Surveyors, quarry operators and farm advisers map 50 to 100 hectares at a time. They need a fixed-wing survey drone that one person can carry to a field, put together, launch and fly on a programmed grid. A small specialist maker will build it and sell it through dealers, who also repair it. Damaged sections must therefore be replaceable, and the electronics must be reachable without cutting the airframe.

There is seldom a runway. The drone is launched by a bungee and lands on its belly on grass or stubble, in dry weather with some dust. If the motor's supply fails, it must still glide under control. Customers already own the mapping camera, chargers for 14.8 V packs and a transport case.

The maker has a workshop for routing, laminating, printing, laser cutting and electronics. Its suppliers offer castings, turned and milled parts, plastic and foam mouldings, sheet metal, composite sections and circuit boards.

| Need | Target or limit |
|---|---|
| Yearly volume | 500 |
| Camera | body 79 x 74 x 34 mm, with a lens 44 mm across and 18 mm long below it; up to 336 g; looks straight down |
| Camera fixing | 1/4-20 thread, mid-length in a 79 mm side, 11.2 mm above the lens-side face |
| Flight time | 0.8 h on one 14.8 V pack |
| Survey speed | about 16 m/s |
| Take-off mass | under 4 kg, the limit of the class most customers fly in |
| Span | 2.2 m at most |
| Transport case, inside | 1,050 x 550 x 400 mm |
| Load factor | 4 g in a pull-up and on the bungee |
| Field assembly | one person, no tools |
| Works cost without camera | €900 at most |

## Design

**What the flight asks**

I plan for 3.05 kg at take-off and size the structure for 3.6 kg. At 4 g that is 3.6 x 9.81 x 4 = 141 N, in a pull-up or on the tow hook. Each outer wing carries 38% of the lift, 54 N, acting 530 mm off centre. The camera pulls 0.336 x 9.81 x 4 = 13 N on its mount.

**No tail, and wings that come off**

| Choice | Taken | Rejected | Why it loses |
|---|---|---|---|
| Layout | swept flying wing | wing with tail boom | A tail 2.5 mean chords (0.65 m) behind the balance point, with 0.45 m of pod ahead, makes 1.1 m. The case takes 1.05 m, so the boom would need its own joint. |
| Span | 1.95 m | the full 2.2 m | The lift moves out from 530 to about 598 mm, and the wing joint's moment grows by a fifth. |
| Wing skin | moulded bead foam | hand-laid laminate | At an assumed 6 h a set and €40 an hour, its labour alone takes €240 of the €900. |
| Spar | swept spar tied to a straight joiner | one straight tube | At the main joiner's station, y = 492, a straight tube meets the leading edge at x = 660. |

The wing has 0.51 m², counted through the pod. At 16 m/s and 3.05 kg the lift coefficient is 29.9 / (0.5 x 1.225 x 16² x 0.51) = 0.37, which leaves room to slow down. Washout and a reflexed section trim the wing without a tail.

The centre body is 410 mm wide and 829 mm long with the propeller spread level. Each wing, with its lock tab, is about 795 x 450 mm.

**Getting 54 N across the wing joint**

A 12 mm carbon joiner slides through a sleeve in the centre body and 181 mm into each wing. At the joint I count on it alone: 54 x 325 = 17,600 N·mm over a section modulus of 80 mm³ gives about 220 MPa. An 8 mm front joiner stops the wing from twisting.

The 8 x 6 mm spar starts at the root rib, and a printed tie binds it to the main socket 345 mm off centre. The tie takes 54 x 325 / 140 = 125 N and the rib 71 N. Without the tie, 125 N over 8 x 40 mm would press 0.39 MPa into foam that has to keep its shape. At the tie the spar sees 54 x 193 / 34.4 = about 300 MPa. Carbon tube with its fibres lengthwise bears some 600 MPa in bending; the supplier has to confirm it for these.

One M4 thumb screw a side clamps a plywood tab on the wing, so no tool is needed.

**Propeller behind, ground below**

The propeller is 305 mm across and its axis is 54 mm above the ground. A fixed blade pointing down would reach 98 mm below the belly, so the blades fold aft when the motor is braked.

The 870 rpm/V motor gives about 0.011 N·m/A: 0.33 N·m at its continuous 32 A and 0.46 at 44 A, after losses. The controller is limited to 44 A, because on a full pack this propeller would take more than the motor bears. At 10,500 rpm the 152 mm pitch moves 27 m/s, well above survey speed. Static thrust is 28 N, or 7 N at each of the four screws into the firewall.

**Elevons**

Each elevon is 420 mm long and 50 mm deep. At 27 m/s, with an assumed moment coefficient of 0.3, it needs 446 Pa x 0.021 m² x 0.05 m x 0.3 = 0.14 N·m. The servo is rated at 0.17 N·m. Its 16 mm arm drives a 24 mm horn, which gives 0.26 N·m near neutral. Three pinned hinges carry each elevon, glued in sawn slits.

**Battery, camera and balance**

Cruise takes about 9 A and the electronics about 1 A on average (camera 8 W, avionics 5 W). Using 80% of 10 Ah gives 8 / 10 = 0.8 h; an 8 Ah pack would give 0.64 h. The pack weighs 880 g. Its tray is 46 mm longer than the pack, and sliding it 23 mm either way moves the balance point by 23 x 0.88 / 3.05 = 6.6 mm.

The camera sits 5.5 mm from the balance point at y = 448, so a heavier one hardly disturbs the trim.

**Pieces and how they are made**

| Pieces | Material and process | What this asks of the shape |
|---|---|---|
| Pod halves, nose, canopy, stubs, fins, wings, elevons, covers | bead foam, moulded | draft of 1 to 2° on most walls, trailing edges 3.2 mm thick so that beads fill them |
| Trays, shelf, firewall, ribs, tabs, plugs | plywood, laser-cut | flat outlines, keyed, glued or screwed |
| Keel, camera cradle | ABS, injection-moulded | thin even walls, one direction of draw |
| Horns | PA6, injection-moulded | holes drilled in a jig |
| Spar ties, wing locks, servo frames and covers, backing plates, pitot pylon | PA12, powder-printed | no tooling for small pieces with crossing bores and bosses |
| Motor cross | 2.5 mm aluminium, laser-cut | flat |
| Tow eye | 2 mm stainless steel, laser-cut | one bend |
| Pushrods | stainless spring wire | one bend |
| Pads, window ring | foam sheet, laser-cut | flat |
| Power board | FR4 | four layers |

The foam we can have moulded weighs 150 kg/m³, so each wing has nine cells open below, closed by a 4 mm cover. Tubes, motor, propeller, servos, hinges, battery and avionics are bought.

**Keeping control when the motor's supply fails**

The power board splits the supply after its shunt: 50 A for the motor, 3 A for everything else. The servos and autopilot have separate 5 V converters. If the motor's fuse opens, the elevons stay live. The pack has no cut-off of its own, since that would take the elevons too. Pulling its XT90 plug isolates everything; once the second battery called for below is fitted, its plug must be pulled too.

Power leads run low along one wall and most signal leads above. Servo leads part at a plug at each wing root. Two hoses join the pitot to its sensor in the right stub.

**Building and repairing it**

1. Tray, equipment floor, firewall and sleeves go into the right pod half. The left half slides along the sleeves and is glued.
2. The keel goes on from below, because its rim cups the belly. The nose follows.
3. Power board, motor, stubs, fins and avionics are fitted, then the camera.
4. Wings are built aside and slid on. Propeller, battery and canopy come last.

Camera, shelf and power board lift out through the hatch. Each servo comes out with its cover, and a damaged wing is exchanged whole. Nose, keel, stubs and fins are glued on, so damage there means cutting a glue joint or exchanging the centre body. Replaceable sections are only partly met until these get joints that release.

**Check against the brief**

| Target | Verdict |
|---|---|
| 500 a year | Served by moulds for the large pieces and printing for small ones |
| Camera, 336 g | Met in size and fixing; 13 N at 4 g |
| 0.8 h | Missed by the sum: 0.8 h at 3.05 kg is all cruise, the second battery adds its mass, and 3.6 kg gives perhaps 0.64 h. A larger pack or a lower cruise current must be worked out, then flown |
| 16 m/s | To be tested |
| Under 4 kg | Met by estimate: 3.05 kg planned, 3.6 kg allowed for; to be weighed |
| Span | Met, 1.95 m |
| Case | Met with the joiners drawn out; body and both wings stack under 320 mm high |
| 4 g | Spar and joiner hold by calculation if the supplier confirms the tube; whole load path, tow hook included, to be tested |
| No tools | Met: thumb screws, plugs, magnets |
| Control after a motor supply fault | Missed: the elevons outlive a blown motor fuse, but not a dead pack. Before release a small second 14.8 V battery, with a plug of its own, must be added to feed both 5 V converters when the pack fails. Its capacity, its place and effect on the balance, its input on the power board and the diodes that keep it from feeding the motor or the dead pack have to be worked out; the model has none of this yet |
| €900 | Not costed: pieces, bought units and labour must be priced before release; foam, bought tubes and printed small parts serve it |
| 50 to 100 ha | Not shown: 0.8 h at 16 m/s makes 46 km, or 100 ha in lines 22 m apart without turns; the real spacing has to be worked out from the customer's lens and overlap |
| Belly landing, dust | Not shown: the keel takes the ground and the camera's glass sits 7.5 mm above it, but landing shock and dust through the open air inlets have yet to be worked out and tested |

Weak spots still open:

- **Yaw:** fins, sweep and propeller give +0.020 per radian and the pod takes 0.012 to 0.015. That is stable but slim, and slimmer in the glide. Larger fins must be worked out.
- **Landing:** the fins' heels touch from about 7.5° nose-up. A folded blade can touch from about 5° if the yoke stops upright. The fins need higher heels, and the yoke a device that parks it level.
- **Airspeed:** it may read 7 to 12% high near the stall, so I set the autopilot's lowest speed 12% above what the wing needs, until flights calibrate it.
- **Moulding:** the shut-offs at the hinge notches have less than 1° of draft, and keel and cradle have sharp inside corners; both must be mended before tooling.

design.py (build123d, millimetres) builds the pieces and their assembly, and ends with product, the parts list, where each made piece names the folder of its shop programs. Its other words: bodies: what moves as one, the first standing still; joins: how the copies of a body hold; joints: a tree, each at 0 in the pose drawn; loops: pins that close a linkage; order: each copy with the way it comes from, and how far; show: about six seconds of the product at work; carries: the load of its use; yearly: how many are made in a year; spec: the ratings, loads, sizes and flows of such a product; drives: what moves each axis; tools: tool points with their payload; balances: it walks, flies, swims or balances; harnesses: wires and cables with their ends, holds and runs, cut to length. Part 1 of 3:

FILE: design.py
"""Fixed-wing survey drone: a foam flying wing with two elevons and a pusher propeller.

x runs toward the aircraft's left tip, y aft from the nose, z up from the ground. The foam pieces
are cut from one skin and keep its origin; each right-hand piece mirrors the left one.
"""

from functools import cache
from math import acos, atan2, copysign, cos, degrees, hypot, pi, radians, sin, sqrt, tan

from build123d import *


# ---- Foam
DRAFT, CORE_DRAFT, RIB_DRAFT = 2, 1, 0.6
ROOF, SKIN = 4.2, 4  # foam over and under the wing's cells
EDGE = 3.2  # every trailing edge is thick enough for the beads to fill
GLUE = 0.05  # bond line
SEAM = 0.6  # open joint round a cover
CUT_PLAY = 0.3  # across a laser-cut, printed or drilled seat

# ---- Wing
ROOT_X, JOINT_X, CREASE_X, TIP_X = 100, 205, 410, 975
WING_ROWS = [  # x, leading edge y, chord, leading edge z, incidence, thickness
    (ROOT_X, 280, 390, 72, 0.9, 42),
    (120, 298, 358, 73, 0.7, 37),
    (150, 310, 336, 74, 0.5, 35),
    (JOINT_X, 330, 310, 73, 0.5, 33),
    (300, 364, 284, 65, -0.9, 29),
    (CREASE_X, 403, 262, 57, -2.0, 26),
    (450, 417, 256, 56, -2.3, 25),
    (660, 491, 227, 58, -3.0, 22),
    (870, 565, 197, 62, -3.4, 18),
    (915, 586, 186, 65, -3.4, 16),
    (945, 625, 152, 69, -3.4, 13),
    (965, 684, 96, 72, -3.4, 8),
    (TIP_X, 736, 42, 75, -3.4, 3),
]
STUB_STATIONS = [ROOT_X, 109, 120, 134, 150, 168, 186, JOINT_X]
PANEL_STATIONS = [*range(JOINT_X, 850, 40), 880, 905, 924, 940, 952, 962, 969, TIP_X]
FOIL_POINTS = 41
CAMBER, REFLEX_FROM = 1.8, 0.75  # of the section
CREASE_W, CREASE_DEEP = 1.2, 0.5
TIP_SEAM = (860, 660, 82, CREASE_W)  # x, y, width, length of the fine seam ahead of the elevon's outer end
SPAR_COVER_PLAN = [(208, 0.08), (885, 0.09), (885, 0.64), (628, 0.66), (628, 0.345), (537, 0.345), (537, 0.69), (208, 0.76)]  # x, share of chord
REBATE_RUN_OUT = 6  # past the spar cover's root edge
WING_CELLS = [  # inner x, outer x, front at each of them and rear as shares of the chord
    (290, 404, 0.11, 0.11, 0.26),
    (410, 560, 0.11, 0.11, 0.26),
    (566, 720, 0.11, 0.115, 0.26),
    (726, 878, 0.115, 0.12, 0.255),
    (216, 300, 0.56, 0.50, 0.72),
    (306, 404, 0.49, 0.40, 0.69),
    (410, 531, 0.345, 0.345, 0.66),
    (634, 748, 0.345, 0.345, 0.62),
    (754, 878, 0.345, 0.35, 0.61),
]
LEAD_SLOT = [(200, 520), (300, 523), (570, 580)]  # way of the servo lead
LEAD_SLOT_W, LEAD_SLOT_TOP, LEAD_RIBS = 11, 70, (303, 407)
LEAD_PORT = (520, 72, 24, 12)  # y, z, width, height of the plug's way through the wing joint

# ---- Joiners, spars and wing locks
JOINERS = {"main": (492, 68.5, 12, 390), "front": (395, 72, 8, 280)}  # y, z, diameter, x of the socket's end
TUBE_WALL, JOINER_PLAY, JOINER_END_PLAY = 1, 0.15, 1
SPAR_D, SPAR_Z, SPAR_ENDS = 8, JOINERS["main"][1], [(JOINT_X, 421), (850, 618)]
TIE_X, TIE_L, TIE_WALL, TIE_WEB = 325, 40, 1.2, 7  # at 4 g the spar lifts its tie with 125 N and bears down on the root rib with 71
BED_SHARE = 0.7  # of a tube's width, which a ridge on the spar cover beds
TUBE_LEAD_IN = 0.5
RIB_T, RIB_INSET, RIB_CHORD = 2, 1, (0.012, 0.9)
RIB_WINDOWS = [(366, 76, 34, 14), (426, 84, 34, 9), (562, 71, 44, 8)]  # y, z, length, height
STUB_END, PANEL_START = JOINT_X - RIB_T, JOINT_X + RIB_T
PLY = 3
TAB_X, TAB_Y, TAB_Z, TAB_W = (180, 255), 456, 65.5, 20
LOCK_X, LOCK_H, LOCK_FLANGE, LOCK_WELL = 189, 9, (2, 44), 18
INSERT = (5, 4, 6)  # outside, thread, length

# ---- Wing stubs
STUB_CELLS = [  # corners y, z at the wing joint, and the sweep of the front wall
    ([(346, 70), (385, 67), (385, 89), (346, 81)], 18),
    ([(405, 65), (480, 65), (480, 83), (405, 86)], 0),
    ([(504, 64), (565, 67), (565, 74), (504, 81)], 0),
]
STUB_BAY = (136, 442, 24, 86)  # x, y, width, length of the cover
STUB_SLIT_PITCH, STUB_SLIT_W, STUB_SLIT_DEEP = 43, 2, 3  # one on each side of the cover
STUB_SEAM = (183, 377, 38, CREASE_W)  # x, y, width, length of the fine seam ahead of the fin
STUB_COVER_Z = 82

# ---- Fins
# Yawing moment per radian of sideslip: fins +0.014, sweep +0.003, propeller +0.003, pod -0.012 to -0.015
FIN_X, FIN_TOE_IN, FIN_RAKE = 182, 2, 10
FIN_ROWS = [  # as POD_ROWS: a fillet on the stub, then the blade
    (424, 4, 89, 94, 99, 2.5, 2),
    (436, 10, 86, 93, 101, 2.2, 2),
    (480, 16, 80, 89, 103, 2, 2),
    (560, 13, 73, 84, 103, 2.2, 2),
    (640, 12, 65, 80, 105, 2.2, 2),
    (705, 11, 56, 84, 118, 2.2, 1.8),
    (750, 9, 28, 91, 152, 2, 1.9),
    (778, 7, 22, 93, 160, 2.2, 2),
    (818, 2.5, 28, 93, 154, 6, 6),
]
FIN_STATIONS = [424, 427, 433, 443, 458, 480, *range(510, 700, 30), *range(710, 819, 12)]
FIN_PEGS, FIN_PEG_D, FIN_PEG_H = (462, 592), 10, 4

# ---- Elevons and their linkage
HINGE_ENDS = [(447, 622), (860, 710)]  # x, y
ELEVONS_UP, ELEVON_THROW = (8, 14), 30
HINGE_GAP, HINGE_LAND, HINGE_BEVEL, END_GAP = 1.2, 2.4, 16, 2
HORN_AT = 143  # along the hinge from its inner end
HINGES_AT = (-113, 35, 250)  # from the horn
LEAF_W, LEAF_L, LEAF_T, KNUCKLE_D, HINGE_PIN_D = 16, 14, 0.8, 2.6, 1
SLIT_D, SLIT_W, SLIT_DEEP = 50, 1, 16  # each leaf is glued on both faces in a sawn slit
STRIP_L, STRIP_T, STRIP_H, STRIP_AT = 380, 1, 3, (72, 23)  # carbon stiffener
HORN_R, HORN_T, HORN_BASE, HORN_BASE_T, HORN_BASE_Y = 24, 2.4, 16, 2, 11
HORN_SEAT, HORN_SCREWS = 3.5, [(-5, 11), (5, 11)]  # each seat's distance from the chord; x, y
BACKING_T, HORN_NIP = 2, 0.2  # horn and backing plate each press so far into the foam
BOSS_D, BOSS_H, PILOT_D, TAPPING_CLEAR = 5, 9, 1.7, 2.4  # for ST2.2 x 9.5 screws
SERVO_AT = (-60, 1)  # shaft from the hinge: aft along the chord, and up
SERVO_L, SERVO_W, SERVO_H, SERVO_NOSE, SERVO_EARS = 30, 10, 33, 7.5, 41
EAR_AT, EAR_T, EAR_PITCH = 7, 1.5, 36  # the servo's two mounting ears
ARM_R, ARM_T, ARM_OFFSET = 16, 2, 6
SPLINE_D, SPLINE_H = 5, 5.5  # 25-tooth servo spline
ARM_SLOT = (1, -58, 11, 38)  # x, y from the horn, width, length
ROD_D, ROD_BEND, ROD_LEG, ROD_TAIL, ROD_OFFSET = 2, 3, 8.2, 8, 4.2  # the leg dips into the arm's slot at full throw
PIVOT_D, SIDE_PLAY, STOPPER_TOP, STOPPER_PIN = 2.05, 0.2, 4.5, 7.5
STOPPER_SHOULDER = ROD_OFFSET - HORN_T / 2 - SIDE_PLAY
KEEPER_D, KEEPER_BORE, KEEPER_L = 4.5, 1.8, 2.5  # grips the rod's leg
SERVO_COVER, SERVO_COVER_X, SERVO_COVER_Z = (60, 56, 1.5), -19, -7.6  # the servo is screwed to its cover
SERVO_POCKET, SERVO_FRAME_T, SERVO_COVER_SCREWS = (52, 46), 1.2, (44, 39)

# ---- Pod
NOSE_Y, TAIL_Y, POD_END = 80, 738, 790  # the skin is drawn on to a point behind the tail
THRUST_Z = 54
POD_ROWS = [  # y, half width, belly z, widest z, crown z, fullness above and below
    (0, 0, 95, 95, 95, 2, 2),
    (20, 34, 66, 96, 123, 2, 2),
    (NOSE_Y, 66, 43, 99, 149, 2, 1.9),
    (130, 75, 36, 97, 153, 2.4, 1.8),
    (220, 83, 25, 86, 147, 2.4, 1.8),
    (330, 87, 12, 76, 137, 2.3, 1.9),
    (440, 86, 2, 70, 127, 2.3, 2.1),
    (530, 81, 0, 66, 120, 2.4, 2.4),
    (640, 63, 6, 62, 108, 2.5, 2.6),
    (TAIL_Y, 38, 20, THRUST_Z, 88, 2.7, 2.7),
    (POD_END, 0, THRUST_Z, THRUST_Z, THRUST_Z, 2.4, 2.4),
]
POD_RINGS = 15
FAIRING_REACH, FAIRING_SLOPE = 0.6, 0.3  # how far and how steeply the wing root runs out into the pod
ROOM_ROWS = [  # the bays inside the pod, as POD_ROWS
    (70, 55, 54, 99, 136, 2.2, 1.9),
    (130, 67, 44, 97, 134, 3.2, 1.8),
    (220, 76, 33, 86, 126, 3.4, 1.8),
    (330, 80, 20, 76, 117, 3.3, 1.9),
    (440, 79, 10, 70, 107, 3.3, 2.1),
    (530, 74, 8, 66, 99, 3.4, 2.4),
    (640, 56, 14, 62, 89, 3.4, 2.6),
    (745, 26, 29, THRUST_Z, 78, 3, 2.8),
]
NOSE_WALL, SPIGOT_L = 9, 7
POD_PEGS = [(120, 47), (370, 17), (660, 17), (714, 84)]  # y, z; they engage before the plywood meets its grooves
PEG_D, PEG_L, PEG_TAPER, PEG_BOSS = 7, 9, 10, (14, 13)
INLET = (300, 114, 16, 14)  # y, z, length, height of the slot in each shoulder

# ---- Canopy, in the frame of the pod's deck
DECK_Y, DECK_Z, DECK_PITCH = 125, 141.5, 5
CANOPY_ROWS = [  # y, half width at the rim, height, depth of the section's centre, fullness
    (-30, 48, 7, 45, 2.2),
    (0, 53, 14, 40, 2),
    (30, 55, 21, 35, 1.9),
    (100, 56, 35, 25, 2.1),
    (200, 58, 49, 16, 2.6),
    (320, 60, 58, 12, 3),
    (380, 60, 57, 12, 3),
    (440, 57, 47, 12, 2.8),
    (500, 49, 26, 16, 2.5),
    (558, 40, 8, 30, 2.4),
]
CANOPY_FRONT, CANOPY_REAR, CANOPY_SAGS, CANOPY_REACH = -21, 552, (37, 14), 68  # the ends are arcs
CANOPY_WALL, CANOPY_ROOM = 5, (4, 496)
HATCH = [(0, -8), (30, -2), (47, 40), (47, 430), (39, 506), (0, 508)]  # half of the opening
TONGUE_W, TONGUE_L, TONGUE_T, TONGUE_BELOW = 30, 8, 3, 2  # above and below the rim
TONGUE_SLOT_L, TONGUE_END_PLAY = 27, 1  # the slot ends where its roof is still thick enough for the beads to fill
FINGER_HOLE, FINGER_LIP = 30, 12  # clear behind the canopy, where air leaves too, and under its edge
RAMP_ANGLE, RAMP_H = 32, 4  # the canopy's rear edge is chamfered below this height and the recess above it
KEY_Y, KEY_T, KEY_H = 310, 8, 6  # cross wall that keys into the hatch and centres the canopy
MAGNETS_Y, MAGNET_D, MAGNET_H = (517, 531), 10, 3
BEAM_W, BEAM_H = 28, 22  # cross beam under the deck, which takes the magnets' pull as the canopy is lifted
VENT_X, VENT_Y, VENT_Z, VENT_W, VENT_H, VENT_TILT = 22.5, 22, 16, 22, 8, 14
HOOD_WALL, HOOD_L = 3.5, 60

# ---- Keel and tow eye
KEEL_ROWS = [  # y, half width, bottom z; its heel takes the landing and sweeps the ground ahead of the camera's port
    (112, 3, 36),
    (120, 9, 24),
    (140, 15, 11),
    (160, 17, 6),
    (250, 18, 4),
    (340, 16, 1),
    (385, 15, 0),
    (402, 10, 1),
    (410, 5, 2),
]
KEEL_WALL, TANG_Y, TANG_T, TANG_H = 1.3, (178, 290), 1.2, 5
EYE_Y, EYE_W, EYE_T, EYE_HOLE, EYE_PROUD = 160, 8, 2, 3.5, 6
EYE_TONGUE, EYE_BEND = 17, 2  # bent aft into an open hook, from which the bungee's ring drops
EYE_H, EYE_SEAT, EYE_RIBS, EYE_PIN = 19, 14, 50, (2, 6)  # the pin lies on the seat's top
EYE_PIN_Z, EYE_PIN_HOLE = EYE_SEAT + EYE_PIN[0] / 2, EYE_PIN[0] + 0.2

# ---- Trays
GROOVE, GROOVE_LAND, GROOVE_FLARE, GROOVE_PLAY = 4, 2, 25, 0.4  # plywood is keyed so deep into the foam; beyond the land the mouth opens
TRAY_Y, TRAY_Z = (20, 236), -79  # in the frame of the deck
TRAY_WINDOW, TRAY_WINDOW_PITCH = (32, 34), 42
TAPE_W, TAPE_T = 16, 1  # hook and loop, which keep the battery where it is set
BATTERY, BATTERY_Y = (65, 170, 45), 128  # balances the aircraft at y = 448, about 9% of the mean chord ahead of the neutral point
STRAP_W, STRAP_T, STRAP_SLOT, STRAP_PITCH = 20, 1.2, 3.5, 76
STRAPS_Y = (BATTERY_Y - STRAP_PITCH / 2, BATTERY_Y + STRAP_PITCH / 2)
FLOOR_Y, FLOOR_Z = (398, 638), 24
FLOOR_TOP = FLOOR_Z + PLY
FLOOR_WINDOW, FLOOR_WINDOWS_Y = (42, 28), 491
CAMERA, CAMERA_Y, LENS_D, LENS_L = (74, 79, 34), 442.5, 44, 18
CRADLE_WALL, CRADLE_FLOOR, CRADLE_H, CRADLE_PLAY, CRADLE_SCREWS = 1.7, 1.8, 20, 0.3, (85, 44)
TUNNEL_D, TUNNEL_L, WINDOW_D, WINDOW_T, WINDOW_LIP = 54, 21, 50, 2, 1.5
WINDOW_RING = (49, 39, 2)  # outside, bore, thickness; the lens squeezes it by a third
CAMERA_SCREW_D, CAMERA_SCREW_CLEAR, CAMERA_SCREW_Z = 6.35, 6.6, 13  # 1/4-20 UNC camera thread
BOARD, BOARD_Y, BOARD_HOLES = (66, 76, 1.6), 548, (58, 68)
BOARD_R, BOARD_HOLE_D, SPACER_H, POST_H = 3, 3.2, 10, 30
WIRE_PAD_D, WIRE_PAD_PITCH = 4.4, 14
BOARD_PLUGS = {  # x, y, turn on the board
    "J1": (-27, -12, 270),  # battery
    "J2": (-15, 32, 0),  # speed controller
    "J3": (28, 2, 90),  # autopilot power
    "J4": (28, 19, 90),  # autopilot outputs
    "J5": (12, 28, 0),  # throttle
    "J6": (27, -22, 90),  # left servo
    "J7": (-18, -30, 90),  # right servo
    "J8": (16, -33, 0),  # camera
}
BOARD_Z = FLOOR_TOP + SPACER_H
SHELF_Y, SHELF_W, SHELF_Z = (503, 625), 72, BOARD_Z + BOARD[2] + POST_H
SHELF_TOP = SHELF_Z + PLY
M3_CLEAR, M4_CLEAR, TEE_NUT_D = 3.4, 4.5, 4.2

# ---- Avionics
AUTOPILOT, AUTOPILOT_Y = (44, 84, 12), 547
PAD, PADS = (12, 12, 5), (28, 64)
RADIO, RADIO_Y = (57, 30, 10), 608
RECEIVER, RECEIVER_AT = (11, 22, 5), (-30, 548)
GNSS, AIRSPEED = (30, 30, 11), (20, 22, 9)
ESC, ESC_Y, ESC_STRAP_W = (32, 66, 13), 610, 10  # it lies across the floor, under the open hatch
GH_PITCH, GH_MOUTH, GH_DEEP = 1.25, 4.6, 3.2  # JST GH socket
UP, AFT, LEFT, DOWN, AHEAD, RIGHT = (0, 0, 1), (0, 1, 0), (1, 0, 0), (0, 0, -1), (0, -1, 0), (-1, 0, 0)
AUTOPILOT_SOCKETS = {  # pins, mouth, the way out, the way of the row
    "power": (6, (14, 2, AUTOPILOT[2]), UP, AFT),
    "outputs": (7, (14, 20, AUTOPILOT[2]), UP, AFT),
    "gnss": (6, (14, -28, AUTOPILOT[2]), UP, AFT),
    "radio": (6, (-10, 35, AUTOPILOT[2]), UP, LEFT),
    "receiver": (4, (-14, 14, AUTOPILOT[2]), UP, AFT),
    "airspeed": (4, (-14, -18, AUTOPILOT[2]), UP, AFT),
    "button": (5, (-10, -35, AUTOPILOT[2]), UP, LEFT),
}
SOCKETS = {  # the same on the other units
    "gnss": (6, (-GNSS[0] / 2, 0, 6), RIGHT, AFT),
    "radio": (6, (-10, 6, RADIO[2]), UP, LEFT),
    "receiver": (4, (0, 6, RECEIVER[2]), UP, LEFT),
    "airspeed": (4, (AIRSPEED[0] / 2, 0, 5), LEFT, AFT),
    "camera": (4, (CAMERA[0] / 2, 8, CAMERA[2] - 6), LEFT, AFT),
}

# ---- Outside fittings
PITOT_AT, PITOT_D, PITOT_L = (-152, 338, 114), 4, 102
STATIC_AT, STATIC_D = 14, 0.8  # the static holes stand 55 ahead of the leading edge
PYLON, PYLON_T, PYLON_Y, PYLON_FOOT, PYLON_KNEE = 12, 4, 395, 84, 104  # its foot stands in the wall over the front sleeve
PYLON_CORNER = 4  # cut off the foot, where it meets the stub's cover
BARB_PITCH, BARB_L, MANIFOLD_L = 4, 5, 5
HOSE_SLOT = (158, 454, 10, 36)  # x, y, width, length
AERIAL_D, AERIAL_L, STEM_D, STEM_L = 7, 58, 6.5, 12  # 6.5 mm bulkhead hole
AERIALS = [((72, 198, 123), 62), ((126, 535, 84), 11)]  # foot, lean outboard
STUB_AERIAL_AT, STUB_AERIAL_D, STUB_AERIAL_L = (-124, 368, 61), 9, 11
BUTTON, BUTTON_AT, BUTTON_LEAN = (20, 18, 9), (-70, 326, 117.3), 38

# ---- Motor and propeller
FIREWALL, FIREWALL_Y, FIREWALL_R, FIREWALL_BORE = (70, 60, 4), 724, 20, 32
OUTLET, OUTLET_R = (7, 18), 22.5
CROSS_T, CROSS_R, CROSS_ARM = 2.5, 24, 9
MOTOR_D, MOTOR_L, MOTOR_BASE, MOTOR_HOLES, SHAFT_D = 35, 48, 7, (19, 25), 4
STATOR_D, STATOR_L, BEARING_D, BEARING_W, BEARINGS_AT = 28, 26, 9, 4, (0, 38)
ADAPTER_L, STUD_D, STUD_L = 12, 6, 20  # M6 propeller stud
PROP_D, PROP_PITCH, PROP_HUB, PROP_ANGLE = 305, 152, (20, 10), 10
YOKE_R, YOKE_W, BLADE_ROOT, BLADE_PIN_D, BLADE_FOLD = 21, 14, 8, 3, 90  # 42 mm yoke for 8 mm blade roots, which fold aft for the landing
BLADE_ROWS = [(26, 7, 5), (38, 19, 4), (50, 26, 3.3), (65, 27, 2.8), (95, 23, 2.1), (125, 15, 1.4), (144, 8, 0.9), (PROP_D / 2, 3, 0.5)]  # radius, chord, thickness

ON_BASE = (Align.CENTER, Align.CENTER, Align.MIN)
HANGING = (Align.CENTER, Align.CENTER, Align.MAX)


# ---------------------------------------------------------------- lines of the skin
def faired(rows, at):
    """The row at a station, on smooth curves through the given rows that never overshoot them."""
    steps = [b[0] - a[0] for a, b in zip(rows, rows[1:])]
    rates = [[(v - u) / h for u, v in zip(a, b)] for a, b, h in zip(rows, rows[1:], steps)]
    inner = ([2 * p * q / (p + q) if p * q > 0 else 0 for p, q in zip(a, b)] for a, b in zip(rates, rates[1:]))
    slopes = [rates[0], *inner, rates[-1]]
    k = sum(row[0] <= at for row in rows[1:-1])
    h = steps[k]
    t = (at - rows[k][0]) / h
    return [
        (1 - t) ** 2 * ((1 + 2 * t) * a + t * h * p) + t * t * ((3 - 2 * t) * b + (t - 1) * h * q)
        for a, b, p, q in zip(rows[k], rows[k + 1], slopes[k], slopes[k + 1])
    ][1:]


def slope(angle):
    return tan(radians(angle))


def foil_half(c):
    """Half thickness of a NACA four-digit section of unit thickness, at the share c of its chord."""
    return 5 * (0.2969 * sqrt(c) - 0.126 * c - 0.3516 * c**2 + 0.2843 * c**3 - 0.1036 * c**4)


def round_foil(count=FOIL_POINTS):
    """Chord shares and sides from the trailing edge over the top to the nose, and back beneath."""
    turns = [2 * pi * (k + 0.5) / count for k in range(count)]
    return [((1 + cos(t)) / (1 + cos(turns[0])), copysign(1, pi - t)) for t in turns]


def wing_point(x, c, side):
    """On the upper (1) or lower (-1) surface, or on the chord (0)."""
    lead, chord, height, incidence, thick = faired(WING_ROWS, x)
    z = height - c * chord * slope(incidence)
    if side:
        z += thick * foil_half(c) * (side + CAMBER * sqrt(c) * (1 - c) * (REFLEX_FROM - c)) + side * c * EDGE / 2
    return Vector(x, lead + c * chord, z)


def wing_z(x, y, side):
    lead, chord, *_ = faired(WING_ROWS, x)
    return wing_point(x, (y - lead) / chord, side).Z


def pod_row(y):
    """Faired over an angle rather than over y, which closes both ends round."""
    return faired([(acos(1 - 2 * row[0] / POD_END), *row[1:]) for row in POD_ROWS], acos(1 - 2 * y / POD_END))


def oval_x(row, z):
    """Half width of a pod section at a height."""
    half, belly, mid, crown, above, below = row
    high, power = (crown - mid, above) if z > mid else (mid - belly, below)
    return half * max(1 - abs((z - mid) / high) ** power, 0) ** (1 / power)


def closed_spline(points):
    return Wire([Edge.make_spline(points, periodic=True, parameters=list(range(len(points) + 1)))])


def foil_wire(points):
    """A section with a blunt trailing edge."""
    return Wire([Edge.make_spline(points, parameters=list(range(len(points)))), Edge.make_line(points[-1], points[0])])


def oval(y, row, inset=0, rake=0, toe=0):
    """A pod section across y; a fin's leans aft by its rake, along a centre plane that is toed in."""
    half, belly, mid, crown, above, below = row
    points = []
    for k in range(32):
        u, v = cos((k - 3) * pi / 16), sin((k - 3) * pi / 16)
        high, power = (crown - mid, above) if v > 0 else (mid - belly, below)
        size = (abs(u) ** power + abs(v) ** power) ** (1 / power)
        rise = (high - inset) * v / size
        points.append(Vector((half - inset) * u / size, y, mid + rise) + Vector(slope(toe), 1) * rise * slope(rake))
    return closed_spline(points)


def pod_ring(s):
    """A ring of the pod's left side: the wing's root section at s = 0, the centre line at s = 1."""
    spread = 1 - cos(pi * s / 2) ** 2.1 * (1 - FAIRING_SLOPE * s)
    fairing = max(1 - s / FAIRING_REACH, 0) ** 3
    points = []
    for c, side in round_foil():
        root = wing_point(ROOT_X, c, side)
        far = c * (POD_END - 1)
        _, belly, _, crown, *_ = pod_row(far)
        y, z = root.Y + (far - root.Y) * spread, root.Z + ((crown if side > 0 else belly) - root.Z) * spread
        x = oval_x(pod_row(y), z) + (ROOT_X - oval_x(pod_row(root.Y), root.Z)) * fairing if s < 1 else 0
        points.append(Vector(x, y, z))
    return points


def spaced(first, last, count):
    return [first + (last - first) * k / (count - 1) for k in range(count)]


def corners(x, y, width, length):
    return [(x + i * width / 2, y + j * length / 2) for i, j in ((-1, -1), (1, -1), (1, 1), (-1, 1))]


def grown(outline, by):
    """An anticlockwise polygon with each side moved outward."""
    moved = []
    for before, here, after in zip(outline[-1:] + outline, outline, outline[1:] + outline):
        a, b = (Vector(q[1] - p[1], p[0] - q[0]).normalized() for p, q in ((before, here), (here, after)))
        corner = Vector(here) + (a + b) * (by / (1 + a.dot(b)))
        moved.append((corner.X, corner.Y))
    return moved


def pocket(outline, floor, mouth, draft=DRAFT):
    """A drafted prism: the outline at the height of its floor, wider at its mouth."""
    levels = ((outline, floor), (grown(outline, abs(mouth - floor) * slope(draft)), mouth))
    return Solid.make_loft([Wire.make_polygon([(x, y, z) for x, y in ring]) for ring, z in levels], ruled=True)


def skin_groove(skin, outline, deep):
    """A groove of even depth in an upper surface."""
    return pocket(outline, 72, 105, CORE_DRAFT).cut(Pos(0, 0, -deep) * skin).solids().sort_by(Axis.Z)[-1]


# ---------------------------------------------------------------- frames
def spot(frame, *point):
    return list((frame * Location(point)).position)


def way(frame, *direction):
    return list((frame * Location(direction)).position - frame.position)


def sided(vector, side):
    """A point or direction on the left (1) or, mirrored, on the right (-1)."""
    x, y, z = vector
    return [side * x, y, z]


def each(frames, *places, across="y"):
    """Places on the first frame, then their mirror images on the second, for a piece that is symmetric across its own x, y or z."""
    left, right = ([frame * place for place in places or [Location()]] for frame in frames)
    mirrored = []
    for plane in map(Plane, right):
        origin, x, z = (Vector(sided(v, -1)) for v in (plane.origin, plane.x_dir, plane.z_dir))
        mirrored.append(Plane(origin, -x if across == "x" else x, -z if across == "z" else z).location)
    return left + mirrored


def both(*places, across="y"):
    """Places on the left wing, then the same on the right."""
    return each([Location()] * 2, *places, across=across)


ALONG_X, ALONG_Y, UPSIDE_DOWN = Plane.YZ.location, Rot(-90, 0, 0), Rot(180, 0, 0)
DECK = Location((0, DECK_Y, DECK_Z), (-DECK_PITCH, 0, 0))
HINGE_IN, HINGE_OUT = (Vector(x, y, wing_z(x, y, 0)) for x, y in HINGE_ENDS)
HINGE_WAY = (HINGE_OUT - HINGE_IN).normalized()
LEVEL_HINGE = Plane(HINGE_IN + HINGE_WAY * HORN_AT, HINGE_WAY, HINGE_WAY.cross(Vector(-HINGE_WAY.Y, HINGE_WAY.X))).location
# On the left hinge line at the horn: x outboard, y aft along the chord, z up
CHORD = LEVEL_HINGE * Rot(-faired(WING_ROWS, LEVEL_HINGE.position.X)[3], 0, 0)
SERVO = CHORD * Pos(-ARM_OFFSET, *SERVO_AT) * ALONG_X
SERVO_BAY = CHORD * Pos(SERVO_COVER_X, SERVO_AT[0] + SERVO_NOSE - SERVO_L / 2, SERVO_COVER_Z)
EARS = [Pos(SERVO_NOSE - SERVO_L / 2 + s * EAR_PITCH / 2, 0, -EAR_AT) for s in (1, -1)]
SPAR_RUN = Vector(SPAR_ENDS[1]) - Vector(SPAR_ENDS[0])
SPAR = Plane((*SPAR_ENDS[0], SPAR_Z), (-SPAR_RUN.Y, SPAR_RUN.X, 0), SPAR_RUN).location
SPAR_L, SPAR_SWEEP = round(SPAR_RUN.length), degrees(atan2(SPAR_RUN.Y, SPAR_RUN.X))
TIE = Pos(TIE_X, *JOINERS["main"][:2])
TIE_COLLARS = [(TIE * ALONG_X, JOINERS["main"][2] + 2 * TUBE_WALL), (SPAR * Pos(0, 0, (TIE_X - JOINT_X) * SPAR_L / SPAR_RUN.X), SPAR_D)]  # place, tube
WING_TUBES = [  # place, diameter and length of all that lies in a channel of the panel
    *[(Pos(JOINT_X, y, z) * ALONG_X, d + 2 * TUBE_WALL, half - JOINT_X + 1) for y, z, d, half in JOINERS.values()],
    (SPAR, SPAR_D, SPAR_L + 1),
]
TIE_SEATS = [(place * Pos(0, 0, -1), d + CUT_PLAY + 2 * TIE_WALL, TIE_L + 2) for place, d in TIE_COLLARS]
BULKHEAD = Pos(0, FIREWALL_Y, THRUST_Z) * ALONG_Y
CROSS = BULKHEAD * Pos(0, 0, FIREWALL[2]) * Rot(0, 0, 45)
MOTOR = CROSS * Pos(0, 0, CROSS_T)
PROP = MOTOR * Pos(0, 0, MOTOR_L + ADAPTER_L) * Rot(0, 0, PROP_ANGLE - 45)
BLADES = [PROP * Rot(0, 0, turn) * Pos(YOKE_R, 0, PROP_HUB[1] - BLADE_ROOT / 2) for turn in (0, 180)]
MOTOR_SCREWS = [(s * MOTOR_HOLES[0] / 2, 0) for s in (1, -1)] + [(0, s * MOTOR_HOLES[1] / 2) for s in (1, -1)]
CROSS_SCREWS = [(CROSS_R, 0), (0, CROSS_R), (-CROSS_R, 0), (0, -CROSS_R)]
TRAY = DECK * Pos(0, 0, TRAY_Z)
CRADLE = Pos(0, CAMERA_Y, FLOOR_TOP)
CAMERA_SCREW = Location((CAMERA_SCREW_Z * slope(RIB_DRAFT) / 2 - CAMERA[0] / 2 - CRADLE_PLAY - CRADLE_WALL, 0, CAMERA_SCREW_Z), (0, -90, 0))
BAY_FLOOR_Z = STUB_CELLS[1][0][0][1] - (JOINT_X - STUB_BAY[0]) * slope(CORE_DRAFT)
LEFT_BAY, RIGHT_BAY = both(Location((*STUB_BAY[:2], BAY_FLOOR_Z), (0, -CORE_DRAFT, 0)), across="x")
AIRSPEED_PLACE = RIGHT_BAY * Pos(24, 22, 0)
AERIAL_PLACES = [Location(foot, (0, lean, 0)) for foot, lean in AERIALS]
STUB_AERIAL = Pos(STUB_AERIAL_AT) * UPSIDE_DOWN
AUTOPILOT_PLACE, RADIO_PLACE, RECEIVER_PLACE = Pos(0, AUTOPILOT_Y, SHELF_TOP + PAD[2]), Pos(0, RADIO_Y, SHELF_TOP), Pos(*RECEIVER_AT, SHELF_TOP)
CAMERA_PLACE, BATTERY_PLACE, ESC_PLACE = CRADLE * Pos(-CRADLE_PLAY, 0, CRADLE_FLOOR), TRAY * Pos(0, BATTERY_Y, PLY + 2 * TAPE_T), Location((0, ESC_Y, FLOOR_TOP), 90)
PITOT = Pos(PITOT_AT) * Pos(0, PYLON / 2, 0) * ALONG_Y
LOCK = Pos(LOCK_X, TAB_Y, TAB_Z)
BUTTON_PLACE = Location(BUTTON_AT, (-DECK_PITCH, -BUTTON_LEAN, 0))


def horn_pin(up):
    """The horn's pivot as seen from the servo's shaft, with the elevon so far up."""
    return Vector(0, 0, HORN_R).rotate(Axis.X, up) - Vector(0, *SERVO_AT)


ROD_L = (horn_pin(0) - Vector(0, 0, ARM_R)).length  # at neutral the servo's arm stands upright


def servo_angle(up):
    """The servo's turn from neutral that raises the elevon so far."""
    pin = horn_pin(up)
    return degrees(atan2(pin.Z, pin.Y) + acos((ARM_R**2 + pin.length**2 - ROD_L**2) / (2 * ARM_R * pin.length))) - 90


def linkage(up):
    """The frames of horn, servo arm, pushrod and stopper, drawn on the left, with the elevon so far up."""
    arm_pin = Vector(0, 0, ARM_R).rotate(Axis.X, servo_angle(up))
    run = horn_pin(up) - arm_pin
    rod = CHORD * Pos(Vector(ROD_OFFSET, *SERVO_AT) + arm_pin) * Rot(degrees(atan2(run.Z, run.Y)), 0, 0)
    return CHORD * Rot(up, 0, 0), SERVO * Rot(0, 0, servo_angle(up)), rod, rod * Pos(0, ROD_L, 0) * ALONG_X


HORNS, ARMS, RODS, STOPPERS = zip(*map(linkage, ELEVONS_UP))


# ---------------------------------------------------------------- wing panels and elevons
def right_hand(left):
    with BuildPart() as piece:
        add(left)
        mirror(about=Plane.YZ, mode=Mode.REPLACE)
    return piece.part


def wing_loft(stations):
    return Solid.make_loft([foil_wire([wing_point(x, c, side) for c, side in round_foil()]) for x in stations])


@cache
def panel_skin():
    return wing_loft(PANEL_STATIONS)


def plan(x, c):
    return x, wing_point(x, c, 0).Y


def elevon_bounds(side):
    """The cut-out in the wing (1) or the elevon within it (-1): a land on the chord, bevelled above and below."""
    levels = []
    for z in (-15, -HINGE_LAND / 2, HINGE_LAND / 2, 15):
        rise = abs(z) - HINGE_LAND / 2
        front, end = -side * (HINGE_GAP / 2 + rise * slope(HINGE_BEVEL)), side * (END_GAP / 2 + rise * slope(DRAFT))
        inner, outer, skew = -HORN_AT - end, (HINGE_OUT - HINGE_IN).length - HORN_AT + end, HINGE_WAY.Y / HINGE_WAY.X
        levels.append(Wire.make_polygon([(x + y * skew, y, z) for x, y in ((inner, front), (outer, front), (outer, 80), (inner, 80))]))
    return CHORD * Solid.make_loft(levels, ruled=True)


def knuckle_notches():
    return [CHORD * pocket(corners(x, 0, LEAF_W + 1, KNUCKLE_D), 9, -12) for x in HINGES_AT]


def hinge_slits(side):
    """Sawn on the chord, into the wing (1) or the elevon (-1)."""
    return [CHORD * Solid.make_cylinder(SLIT_D / 2, SLIT_W, Plane((x, side * (SLIT_D / 2 - SLIT_DEEP), -SLIT_W / 2))) for x in HINGES_AT]


def tube_channel(place, diameter, length):
    """A round-topped slot, open below, for a tube along the z of its place."""
    r, deep = diameter / 2 + GLUE, 24
    with BuildPart() as channel:
        with BuildSketch(Plane(place)):
            with BuildLine():
                ThreePointArc((r, 0), (0, r), (-r, 0))
                Polyline((-r, 0), (-r - deep * slope(DRAFT), -deep), (r + deep * slope(DRAFT), -deep), (r, 0))
            make_face()
        extrude(amount=length)
    return channel.part


def spar_cover_bounds(play):
    outline = [plan(x, c) for x, c in SPAR_COVER_PLAN]
    if play:  # the rebate runs out at the root, each wall along its own swept line
        outline = grown(outline, play)
        for root, outer in ((0, 1), (-1, -2)):
            (x, y), (far_x, far_y) = outline[root], outline[outer]
            outline[root] = (x - REBATE_RUN_OUT, y - REBATE_RUN_OUT * (far_y - y) / (far_x - x))
    return pocket(outline, 75, 40)


def under_skin(bounds, lift):
    """What lies within the bounds under the panel's lower surface, were that so much higher."""
    return bounds.cut(Pos(0, 0, lift) * panel_skin()).solids().sort_by(Axis.Z)[0]


@cache
def panel_top():
    """The left panel with all that its upper mould half forms."""
    with BuildPart() as panel:
        add(panel_skin())
        split(bisect_by=Plane.YZ.offset(PANEL_START))
        add(elevon_bounds(1), mode=Mode.SUBTRACT)
        with BuildSketch(Plane.YZ.offset(CREASE_X)):
            with BuildLine():
                top = [wing_point(CREASE_X, c, 1) for c, side in round_foil() if side > 0 and 0.01 < c < 0.96]
                floor = Spline([(p.Y, p.Z - CREASE_DEEP) for p in top])
                Polyline(floor @ 1, (top[-1].Y, 100), (top[0].Y, 100), floor @ 0)
            make_face()
        extrude(amount=CREASE_W / 2, both=True, mode=Mode.SUBTRACT)
        add(skin_groove(panel_skin(), corners(*TIP_SEAM), CREASE_DEEP), mode=Mode.SUBTRACT)
    return panel.part


def tie_web():
    """The outline of the spar tie between the axes of its collars."""
    socket, spar = ([tuple(spot(TIE.inverse() * place, 0, 0, along)[:2]) for along in (0, TIE_L)] for place, _ in TIE_COLLARS)
    return spar + socket[::-1]


@cache
def panel_pockets():
    """All that is sunk into the left panel from below."""
    rebate = under_skin(spar_cover_bounds(SEAM / 2), SKIN)
    roof = Pos(0, 0, -ROOF) * panel_skin()
    cells = []
    for inner, outer, front_in, front_out, rear in WING_CELLS:
        column = pocket(grown([plan(inner, front_in), plan(outer, front_out), plan(outer, rear), plan(inner, rear)], -1), 95, 42)
        cells.append((column & roof).solid())
    channels = [tube_channel(*tube) for tube in WING_TUBES + TIE_SEATS]
    channels.append(TIE * pocket(grown(tie_web(), 0.5), TIE_WEB / 2 + GLUE, -24, CORE_DRAFT))
    tab = pocket(corners((JOINT_X + TAB_X[1]) / 2, TAB_Y, TAB_X[1] - JOINT_X + 1, TAB_W + 0.4), TAB_Z + PLY, 44)
    lead = pocket([(x, y - LEAD_SLOT_W / 2) for x, y in LEAD_SLOT] + [(x, y + LEAD_SLOT_W / 2) for x, y in LEAD_SLOT[::-1]], LEAD_SLOT_TOP, 43)
    port = pocket(corners(JOINT_X + 8, LEAD_PORT[0], 20, LEAD_PORT[2]), LEAD_PORT[1] + LEAD_PORT[3] / 2, 44)
    servo = [
        SERVO_BAY * pocket(grown(corners(0, 0, *SERVO_COVER[:2]), SEAM / 2), SERVO_FRAME_T, -12),
        SERVO_BAY * pocket(corners(0, 0, *SERVO_POCKET), SERVO_AT[1] + SERVO_W / 2 + CUT_PLAY - SERVO_COVER_Z, -13),
        CHORD * pocket(corners(*ARM_SLOT), 16, -20),
    ]
    return [rebate, *cells, *channels, tab, lead, port, *servo, *knuckle_notches()]


@cache
def make_left_wing_panel():
    with BuildPart() as panel:
        add(panel_top())
        add(panel_pockets(), mode=Mode.SUBTRACT)
        add(hinge_slits(1), mode=Mode.SUBTRACT)
    return panel.part


def make_right_wing_panel():
    return right_hand(make_left_wing_panel())


@cache
def cover_ridges():
    """They rise from the spar cover into the channels, up to the tubes."""
    ridges = []
    for place, d, length in WING_TUBES:
        outline = corners(0, -length / 2 - 3, BED_SHARE * d, length - 10)
        ridge = place * Rot(-90, 0, 0) * pocket(outline, -d / 4, -24)
        ridges.append((ridge & (Pos(0, 0, SKIN / 2) * panel_skin())).solid())
    return ridges


def tube_beds():
    return [Solid.make_cylinder(d / 2 + GLUE, length, Plane(place)) for place, d, length in WING_TUBES + TIE_SEATS]


@cache
def make_left_spar_cover():
    with BuildPart() as cover:
        add(spar_cover_bounds(0))
        add(panel_skin(), mode=Mode.INTERSECT)
        add(Pos(0, 0, SKIN) * panel_skin(), mode=Mode.SUBTRACT)
        add(cover_ridges())
        add(tube_beds(), mode=Mode.SUBTRACT)
    return cover.part


def make_right_spar_cover():
    return right_hand(make_left_spar_cover())


def horn_seat(side):
    return CHORD * pocket(corners(0, HORN_BASE_Y - 2, HORN_BASE + 1, HORN_BASE + 5), side * (HORN_SEAT + HORN_NIP), side * 12)


@cache
def elevon_top():
    with BuildPart() as elevon:
        add(panel_skin())
        add(elevon_bounds(-1), mode=Mode.INTERSECT)
        add(horn_seat(1), mode=Mode.SUBTRACT)
    return elevon.part


def elevon_pockets():
    slit = pocket(corners(*STRIP_AT, STRIP_L + 1, STRIP_T + GLUE), 0, -10, CORE_DRAFT)
    bosses = [Solid.make_cone(BOSS_D / 2 + 0.2, BOSS_D / 2, 12, Plane((x, y, -6))) for x, y in HORN_SCREWS]
    return [horn_seat(-1), *knuckle_notches(), *(CHORD * tool for tool in (slit, *bosses))]


@cache
def make_left_elevon():
    with BuildPart() as elevon:
        add(elevon_top())
        add(elevon_pockets(), mode=Mode.SUBTRACT)
        add(hinge_slits(-1), mode=Mode.SUBTRACT)
    return elevon.part


def make_right_elevon():
    return right_hand(make_left_elevon())


# ---------------------------------------------------------------- stubs and fins
def stub_cells(inner=55):
    """Three cable ways that run from inside the pod out through the left stub."""
    cells, run = [], JOINT_X - inner
    for outline, sweep in STUB_CELLS:
        wide = [(y - run * slope(sweep) * (k in (0, 3)), z) for k, (y, z) in enumerate(grown(outline, run * slope(CORE_DRAFT)))]
        rings = [Wire.make_polygon([(x, y, z) for y, z in ring]) for ring, x in ((wide, inner), (outline, JOINT_X))]
        cells.append(Solid.make_loft(rings, ruled=True))
    return cells


def sleeve_bores():
    return [Solid.make_cylinder((d + CUT_PLAY) / 2 + TUBE_WALL, JOINT_X + 5, Plane((-5, y, z), z_dir=(1, 0, 0))) for y, z, d, _ in JOINERS.values()]


def fin_x(y):
    return FIN_X + (y - FIN_ROWS[0][0]) * slope(FIN_TOE_IN)


def fin_foot(y):
    """Height of the stub under the fin."""
    return wing_z(fin_x(y), min(y, wing_point(fin_x(y), 1, 0).Y), 1)


def fin_pegs(play=0):
    r = FIN_PEG_D / 2 + play
    return [Solid.make_cone(r - 0.5, r + 0.5, 2 * FIN_PEG_H, Plane((fin_x(y), y, fin_foot(y) - FIN_PEG_H))) for y in FIN_PEGS]


@cache
def stub_skin():
    skin, (x, y, _, length) = wing_loft(STUB_STATIONS), STUB_BAY
    slits = [skin_groove(skin, corners(x + s * STUB_SLIT_PITCH / 2, y, STUB_SLIT_W, length), STUB_SLIT_DEEP) for s in (1, -1)]
    with BuildPart() as stub:
        add(skin)
        split(bisect_by=Plane.YZ.offset(STUB_END), keep=Keep.BOTTOM)
        add([*slits, skin_groove(skin, corners(*STUB_SEAM), CREASE_DEEP)], mode=Mode.SUBTRACT)
    return stub.part


def stub_recesses(side):
    """What is sunk into a stub from above, drawn on the left; the right one also takes the pitot."""
    recesses = [pocket(grown(corners(*STUB_BAY), GLUE), STUB_COVER_Z, 110), *fin_pegs(GLUE)]
    if side < 0:
        recesses.append(pocket(grown(corners(-PITOT_AT[0], PYLON_Y, PYLON, PYLON), GLUE), PYLON_FOOT, 110))
        recesses.append(pocket(corners(*HOSE_SLOT), 80, 110))
    return recesses


def lock_well():
    return Solid.make_cone(LOCK_WELL / 2 + 0.5, LOCK_WELL / 2, 14, Plane((LOCK_X, TAB_Y, TAB_Z - 13)))


def make_left_stub():
    with BuildPart() as stub:
        add(stub_skin())
        add([*stub_cells(), *sleeve_bores(), lock_well(), *stub_recesses(1)], mode=Mode.SUBTRACT)
        with Locations(AERIAL_PLACES[1]):
            Cylinder(STEM_D / 2, 20, mode=Mode.SUBTRACT)
    return stub.part


def make_right_stub():
    with BuildPart() as stub:
        add(stub_skin())
        add([*stub_cells(), *sleeve_bores(), lock_well(), *stub_recesses(-1)], mode=Mode.SUBTRACT)
        mirror(about=Plane.YZ, mode=Mode.REPLACE)
        with Locations(STUB_AERIAL):
            Cylinder(STEM_D / 2, 20, mode=Mode.SUBTRACT)
    return stub.part


@cache
def make_left_stub_cover():
    with BuildPart() as cover:
        with BuildSketch(Plane.XY.offset(STUB_COVER_Z)):
            with Locations(STUB_BAY[:2]):
                RectangleRounded(*STUB_BAY[2:], 2)
        extrude(amount=20, taper=CORE_DRAFT)
        add(stub_skin(), mode=Mode.INTERSECT)
    return cover.part


def make_right_stub_cover():
    return right_hand(make_left_stub_cover())


def fin_section(y):
    row = faired(FIN_ROWS, y)
    return Pos(fin_x(y), 0, 0) * oval(y, row, rake=FIN_RAKE, toe=FIN_TOE_IN)


@cache
def make_left_fin():
    saddle = []
    for offset in (-25, 0, 25):  # the foot follows the stub and steps down behind its trailing edge, with draft to each side
        lift = abs(offset) * slope(CORE_DRAFT)
        top = [Vector(fin_x(y) + offset, y, fin_foot(y) + lift) for y in spaced(400, wing_point(FIN_X, 1, 0).Y + SEAM + lift, 12)]
        below = Wire.make_polygon([top[-1], (top[-1].X, top[-1].Y, 40), (top[0].X, top[0].Y, 40), top[0]], close=False)
        saddle.append(Wire([Edge.make_spline(top), *below.edges()]))
    with BuildPart() as fin:
        add(Solid.make_loft([fin_section(y) for y in FIN_STATIONS]))
        add(Solid.make_loft(saddle, ruled=True), mode=Mode.SUBTRACT)
        add(fin_pegs())
    return fin.part


def make_right_fin():
    return right_hand(make_left_fin())


# ---------------------------------------------------------------- pod, nose and canopy
def pod_length():
    """The pod between its nose ring and its tail, both ends drafted from the centre plane."""
    lean = 2 * ROOT_X * slope(CORE_DRAFT)
    with BuildPart() as span:
        with BuildSketch(Plane.XY.offset(-20)):
            half = [(2 * ROOT_X, NOSE_Y + lean), (2 * ROOT_X, TAIL_Y - lean)]
            Polygon((0, NOSE_Y), *half, (0, TAIL_Y), *[(-x, y) for x, y in half[::-1]], align=None)
        extrude(amount=200)
    return span.part


@cache
def pod_skin():
    with BuildPart() as pod:
        add(Solid.make_loft([closed_spline(pod_ring(s)) for s in spaced(0, 1, POD_RINGS)]))
        add(pod_length(), mode=Mode.INTERSECT)
    return pod.part


def canopy_plan(play):
    front, rear, x = CANOPY_FRONT - play, CANOPY_REAR + play, CANOPY_REACH + play
    with BuildSketch() as outline:
        with BuildLine():
            nose = ThreePointArc((-x, front + CANOPY_SAGS[0]), (0, front), (x, front + CANOPY_SAGS[0]))
            tail = ThreePointArc((x, rear - CANOPY_SAGS[1]), (0, rear), (-x, rear - CANOPY_SAGS[1]))
            Line(nose @ 1, tail @ 0)
            Line(tail @ 1, nose @ 0)
        make_face()
    return outline.sketch


def keyed_outline(frame, span):
    """The outline of a tray on that frame which reaches into both walls of the pod."""
    half = []
    for y in spaced(*span, 6):
        _, along, height = spot(frame, 0, y, PLY / 2)
        half.append((round(oval_x(faired(ROOM_ROWS, along), height) + GROOVE), y))
    return half + [(-x, y) for x, y in half[::-1]]


def groove_mouth(outline):
    """The lead-in above and below a tray's grooves."""
    flare, top = 2 * GROOVE * slope(GROOVE_FLARE), PLY + GROOVE_PLAY
    levels = ((2 * GROOVE, -flare), (0, 0), (0, top), (2 * GROOVE, top + flare))
    return Solid.make_loft([Wire.make_polygon([(x - copysign(GROOVE_LAND + back, x), y, z) for x, y in outline]) for back, z in levels], ruled=True)


def canopy_ramp(play, low, high, reach):
    """Between two heights, all that lies so far behind (+) or ahead (-) of the slope which guides the canopy's rear edge home."""
    rings = []
    for z in (low, high):
        rear, x = CANOPY_REAR + play + (z - RAMP_H) * slope(RAMP_ANGLE), CANOPY_REACH + play
        a, b, c = (x, rear - CANOPY_SAGS[1], z), (0, rear, z), (-x, rear - CANOPY_SAGS[1], z)
        sides = Wire.make_polygon([c, (-x, CANOPY_REAR + reach, z), (x, CANOPY_REAR + reach, z), a], close=False)
        rings.append(Wire([Edge.make_three_point_arc(a, b, c), *sides.edges()]))
    return Solid.make_loft(rings, ruled=True)

def seam_cones(d, length):
    """At each peg of the pod's seam, a cone toward the left."""
    return [Solid.make_cone(d / 2 + slope(PEG_TAPER), d / 2 - length * slope(PEG_TAPER), length + 1, Plane((-1, y, z), z_dir=LEFT)) for y, z in POD_PEGS]


def pod_sockets():
    return seam_cones(PEG_D + 2 * GLUE, PEG_L + 0.5)


def pod_pegs():
    """Of the right half, drawn on the left."""
    return [peg.mirror(Plane.YZ) for peg in seam_cones(PEG_D, PEG_L)]


def keel_tang():
    top = [(y, pod_row(y)[1] + TANG_H) for y in TANG_Y]
    return [(TANG_Y[0], 20), (TANG_Y[1], 10), *top[::-1]]


@cache
def pod_rooms():
    """All that the core forms in a pod half: bays, hatch, cable ways, grooves and seats."""
    beam = DECK * ALONG_X * pocket(corners(sum(MAGNETS_Y) / 2, -BEAM_H / 2, BEAM_W, BEAM_H), -1, ROOT_X, CORE_DRAFT)
    bays = Solid.make_loft([oval(y, faired(ROOM_ROWS, y)) for y in spaced(ROOM_ROWS[0][0], ROOM_ROWS[-1][0], 16)]).cut(*seam_cones(*PEG_BOSS), beam)
    with BuildPart() as hatch:
        extrude(Pos(0, 0, -2) * canopy_plan(SEAM), amount=30, dir=(0, 0, 1))
        with Locations(Location((CANOPY_ROWS[5][1], 0, 0), (0, -CORE_DRAFT, 0))):  # the deck rises outward, for draft
            Box(300, 1200, 10, align=HANGING, mode=Mode.SUBTRACT)
        with BuildSketch(Plane.XY.offset(5)):
            Polygon(*HATCH, *[(-x, y) for x, y in HATCH[-2:0:-1]], align=None)
        extrude(amount=-30)
        with Locations((0, CANOPY_FRONT - TONGUE_L - TONGUE_END_PLAY + TONGUE_SLOT_L / 2, -TONGUE_T - 0.3)):
            Box(TONGUE_W + 1, TONGUE_SLOT_L, TONGUE_T + 3.4, align=ON_BASE)
        with Locations(*[(0, y, -MAGNET_H) for y in MAGNETS_Y]):
            Cylinder(MAGNET_D / 2 + GLUE, 2 * MAGNET_H, align=ON_BASE)
    trays = [(frame, grown(keyed_outline(frame, span), GROOVE_PLAY)) for frame, span in ((TRAY, TRAY_Y), (Pos(0, 0, FLOOR_Z), FLOOR_Y))]
    with BuildPart() as seats:
        for frame, outline in trays:
            with BuildSketch(Plane(frame)):
                Polygon(*outline, align=None)
            extrude(amount=PLY + GROOVE_PLAY)
            add(frame * groove_mouth(outline))
        with BuildSketch(Plane(BULKHEAD)):
            RectangleRounded(*(size + GROOVE_PLAY for size in FIREWALL[:2]), FIREWALL_R)
        extrude(amount=FIREWALL[2] + GROOVE_PLAY)
        with BuildSketch(Plane(BULKHEAD).offset(FIREWALL[2] + GROOVE_PLAY)):  # the thrust bears on the front flank, so only the rear one opens
            RectangleRounded(*(size - GROOVE_LAND for size in FIREWALL[:2]), FIREWALL_R)
        extrude(amount=GROOVE_LAND, taper=90 - GROOVE_FLARE)
        with Locations((0, CAMERA_Y, -5)):
            Cylinder(TUNNEL_D / 2 + 0.5, 26, align=ON_BASE)
        with BuildSketch(Plane.YZ):
            Polygon(*grown(keel_tang(), 0.3), align=None)
        extrude(amount=TANG_T / 2 + 2 * GLUE, both=True)
    inlet = ALONG_X * pocket(corners(*INLET), ROOT_X - 5, 20, CORE_DRAFT)
    finger = ALONG_X * pocket(corners(CANOPY_REAR + (FINGER_HOLE - FINGER_LIP) / 2, 0, FINGER_HOLE + FINGER_LIP, 30), FINGER_HOLE / 2, -5)
    on_deck = [DECK * room for room in (hatch.part, canopy_ramp(SEAM, 2, 14, -30), finger)]
    return [bays, *on_deck, *seats.solids(), inlet, *stub_cells(), *sleeve_bores()]


@cache
def pod_half():
    with BuildPart() as pod:
        add(pod_skin())
        add(pod_rooms(), mode=Mode.SUBTRACT)
    return pod.part


def make_left_pod_half():
    with BuildPart() as pod:
        add(pod_half())
        add(pod_sockets(), mode=Mode.SUBTRACT)
        with Locations(AERIAL_PLACES[0]):
            Cylinder(STEM_D / 2, 2 * STEM_L + 4, mode=Mode.SUBTRACT)
    return pod.part


def make_right_pod_half():
    with BuildPart() as pod:
        add(pod_half())
        add(pod_pegs())
        mirror(about=Plane.YZ, mode=Mode.REPLACE)
    return pod.part


def nose_stations(last):
    return [0.02 + last * (1 - cos(t)) / (1 - cos(1)) for t in spaced(0, 1, 11)]


@cache
def nose_skin():
    mouth = faired(ROOM_ROWS, NOSE_Y)
    with BuildPart() as nose:
        add(Solid.make_loft([oval(y, pod_row(y)) for y in nose_stations(NOSE_Y - SEAM)]))
        add(Solid.make_loft([oval(y, pod_row(NOSE_Y), inset) for y, inset in ((NOSE_Y - 1, 1), (NOSE_Y + 3, 1.2))]))  # floor of the ring seam
        add(pod_length(), mode=Mode.SUBTRACT)
        add(Solid.make_loft([oval(NOSE_Y - 2, mouth, 0.2), oval(NOSE_Y + SPIGOT_L, mouth, 0.8)]))
    return nose.part


def nose_room():
    half, belly, mid, crown, above, below = faired(ROOM_ROWS, NOSE_Y)
    rings = []
    for t in spaced(0.08, 1.2, 9):
        y, size = NOSE_WALL + (NOSE_Y + SPIGOT_L + 2 - NOSE_WALL) * (1 - cos(t)) / (1 - cos(1.2)), sin(t) / sin(1.2)
        rings.append(oval(y, ((half - 5) * size, mid - (mid - belly - 5) * size, mid, mid + (crown - mid - 5) * size, above, below)))
    return Solid.make_loft(rings)


def make_nose():
    with BuildPart() as nose:
        add(nose_skin())
        add(nose_room(), mode=Mode.SUBTRACT)
    return nose.part


def canopy_loft(wall):
    rings = []
    for y in spaced(CANOPY_ROWS[0][0], CANOPY_ROWS[-1][0], 21):
        rim, height, sink, power = faired(CANOPY_ROWS, y)
        half = rim / (1 - (sink / (height + sink)) ** power) ** (1 / power)
        rings.append(oval(y, (half, -2 * sink - height, -sink, height, power, power), wall))
    return Solid.make_loft(rings)


def vent_arch(side, back, grow, skirt, lean):
    """A section through a vent: an arch that follows the canopy's cross fall, on a drafted skirt."""
    half, fall = VENT_W / 2 + grow, slope(VENT_TILT)
    outline = [(-half - 1, -skirt), (-half, half * fall), (1, VENT_H + grow), (half, -half * fall), (half + 1, -skirt)]
    a, b, c, d, e = (Vector(side * (VENT_X + x), VENT_Y + back + z * slope(lean), VENT_Z + z) for x, z in outline)
    return Wire([Edge.make_three_point_arc(b, c, d), *Wire.make_polygon([d, e, a, b], close=False).edges()])


@cache
def canopy_skin():
    with BuildPart() as canopy:
        extrude(canopy_plan(0), amount=70, dir=(0, 0, 1), taper=DRAFT)
        add(canopy_loft(0), mode=Mode.INTERSECT)
        for side in (1, -1):
            add(Solid.make_loft([vent_arch(side, 1, HOOD_WALL, 8, 6), vent_arch(side, HOOD_L, 1, 8, 6)], ruled=True))
        for face in (TONGUE_T, -TONGUE_BELOW):
            add(pocket(corners(0, CANOPY_FRONT, TONGUE_W, 2 * TONGUE_L), 0, face, -DRAFT))
    return canopy.part


@cache
def canopy_rooms():
    """The hollow on each side of the cross wall, the two air ducts, the magnets' seats and the rear edge's chamfer."""
    bays = [(CANOPY_ROOM[0], KEY_Y - KEY_T / 2), (KEY_Y + KEY_T / 2, CANOPY_ROOM[1])]
    inside = canopy_loft(CANOPY_WALL)
    rooms = [(pocket(corners(0, (a + b) / 2, 150, b - a), -1, 70, -DRAFT) & inside).solid() for a, b in bays]
    ducts = [Solid.make_loft([vent_arch(side, 0, 0, 15, 3), vent_arch(side, HOOD_L - 10, -2, 15, -3)], ruled=True) for side in (1, -1)]
    seats = [Solid.make_cylinder(MAGNET_D / 2 + GLUE, MAGNET_H + 1, Plane((0, y, -1))) for y in MAGNETS_Y]
    return [*rooms, *ducts, *seats, canopy_ramp(0, -1, RAMP_H, 6)]


def canopy_key():
    width = 2 * HATCH[2][0] - SEAM
    levels = ((width - 2 * KEY_H * slope(RAMP_ANGLE), KEY_T - 2, -KEY_H), (width, KEY_T - SEAM, 0))
    return Solid.make_loft([Wire.make_polygon([(x, y, z) for x, y in corners(0, KEY_Y, across, thick)]) for across, thick, z in levels], ruled=True)


def make_canopy():
    with BuildPart() as canopy:
        add(canopy_skin())
        add(canopy_rooms(), mode=Mode.SUBTRACT)
        add(canopy_key())
    return canopy.part


def keel_loft(wall):
    """The keel's outside, or the inside of a wall so thick."""
    first, last = KEEL_ROWS[0][0] + 2 * wall, KEEL_ROWS[-1][0] - 2 * wall
    rings = []
    for t in spaced(0, pi, 21):
        y = first + (last - first) * (1 - cos(t)) / 2
        (half, bottom), (next_half, next_bottom) = faired(KEEL_ROWS, y), faired(KEEL_ROWS, y + 1)
        half, bottom = half - wall * hypot(1, next_half - half), bottom + wall * hypot(1, next_bottom - bottom)
        mid = pod_row(y)[1] + 5
        rings.append(oval(y, (half, bottom, mid, 2 * mid - bottom, 2.3, 2.3)))
    return Solid.make_loft(rings)


@cache
def keel_bed():
    """The stretch of the pod on which the keel lies."""
    return Solid.make_loft([oval(y, pod_row(y)) for y in spaced(NOSE_Y, KEEL_ROWS[-1][0] + 40, 14)])


def keel_web():
    """The centre web, whose tang rises between the pod's halves."""
    (front, _), (rear, _), (_, rear_z), (_, front_z) = keel_tang()
    crest = Location((0, (front + rear) / 2, (front_z + rear_z) / 2), (degrees(atan2(rear_z - front_z, rear - front)), 0, 0))
    blade = crest * pocket(corners(0, 0, TANG_T, 2 * (rear - front)), 0, -40, RIB_DRAFT)
    return blade & pocket(corners(0, (front + rear) / 2, 10, rear - front - 2), 40, 0)


def eye_slot():
    return pocket(corners(0, EYE_Y, EYE_W + CUT_PLAY, EYE_T + 2 * GLUE), 0, 45, RIB_DRAFT)


@cache
def make_keel():
    with BuildPart() as ribs:
        add(keel_web())
        for size in ((EYE_W + 3 * KEEL_WALL, EYE_T + 2.5 * KEEL_WALL), (EYE_RIBS, KEEL_WALL), (KEEL_WALL, EYE_RIBS)):  # the tow eye's seat, in a cross of ribs
            add(pocket(corners(0, EYE_Y, *size), EYE_SEAT, 0, RIB_DRAFT))
        add(keel_loft(KEEL_WALL / 2), mode=Mode.INTERSECT)
    with BuildPart() as keel:
        add(keel_loft(0))
        add([keel_loft(KEEL_WALL), keel_bed()], mode=Mode.SUBTRACT)
        add(ribs.part)
        add(eye_slot(), mode=Mode.SUBTRACT)
    return keel.part
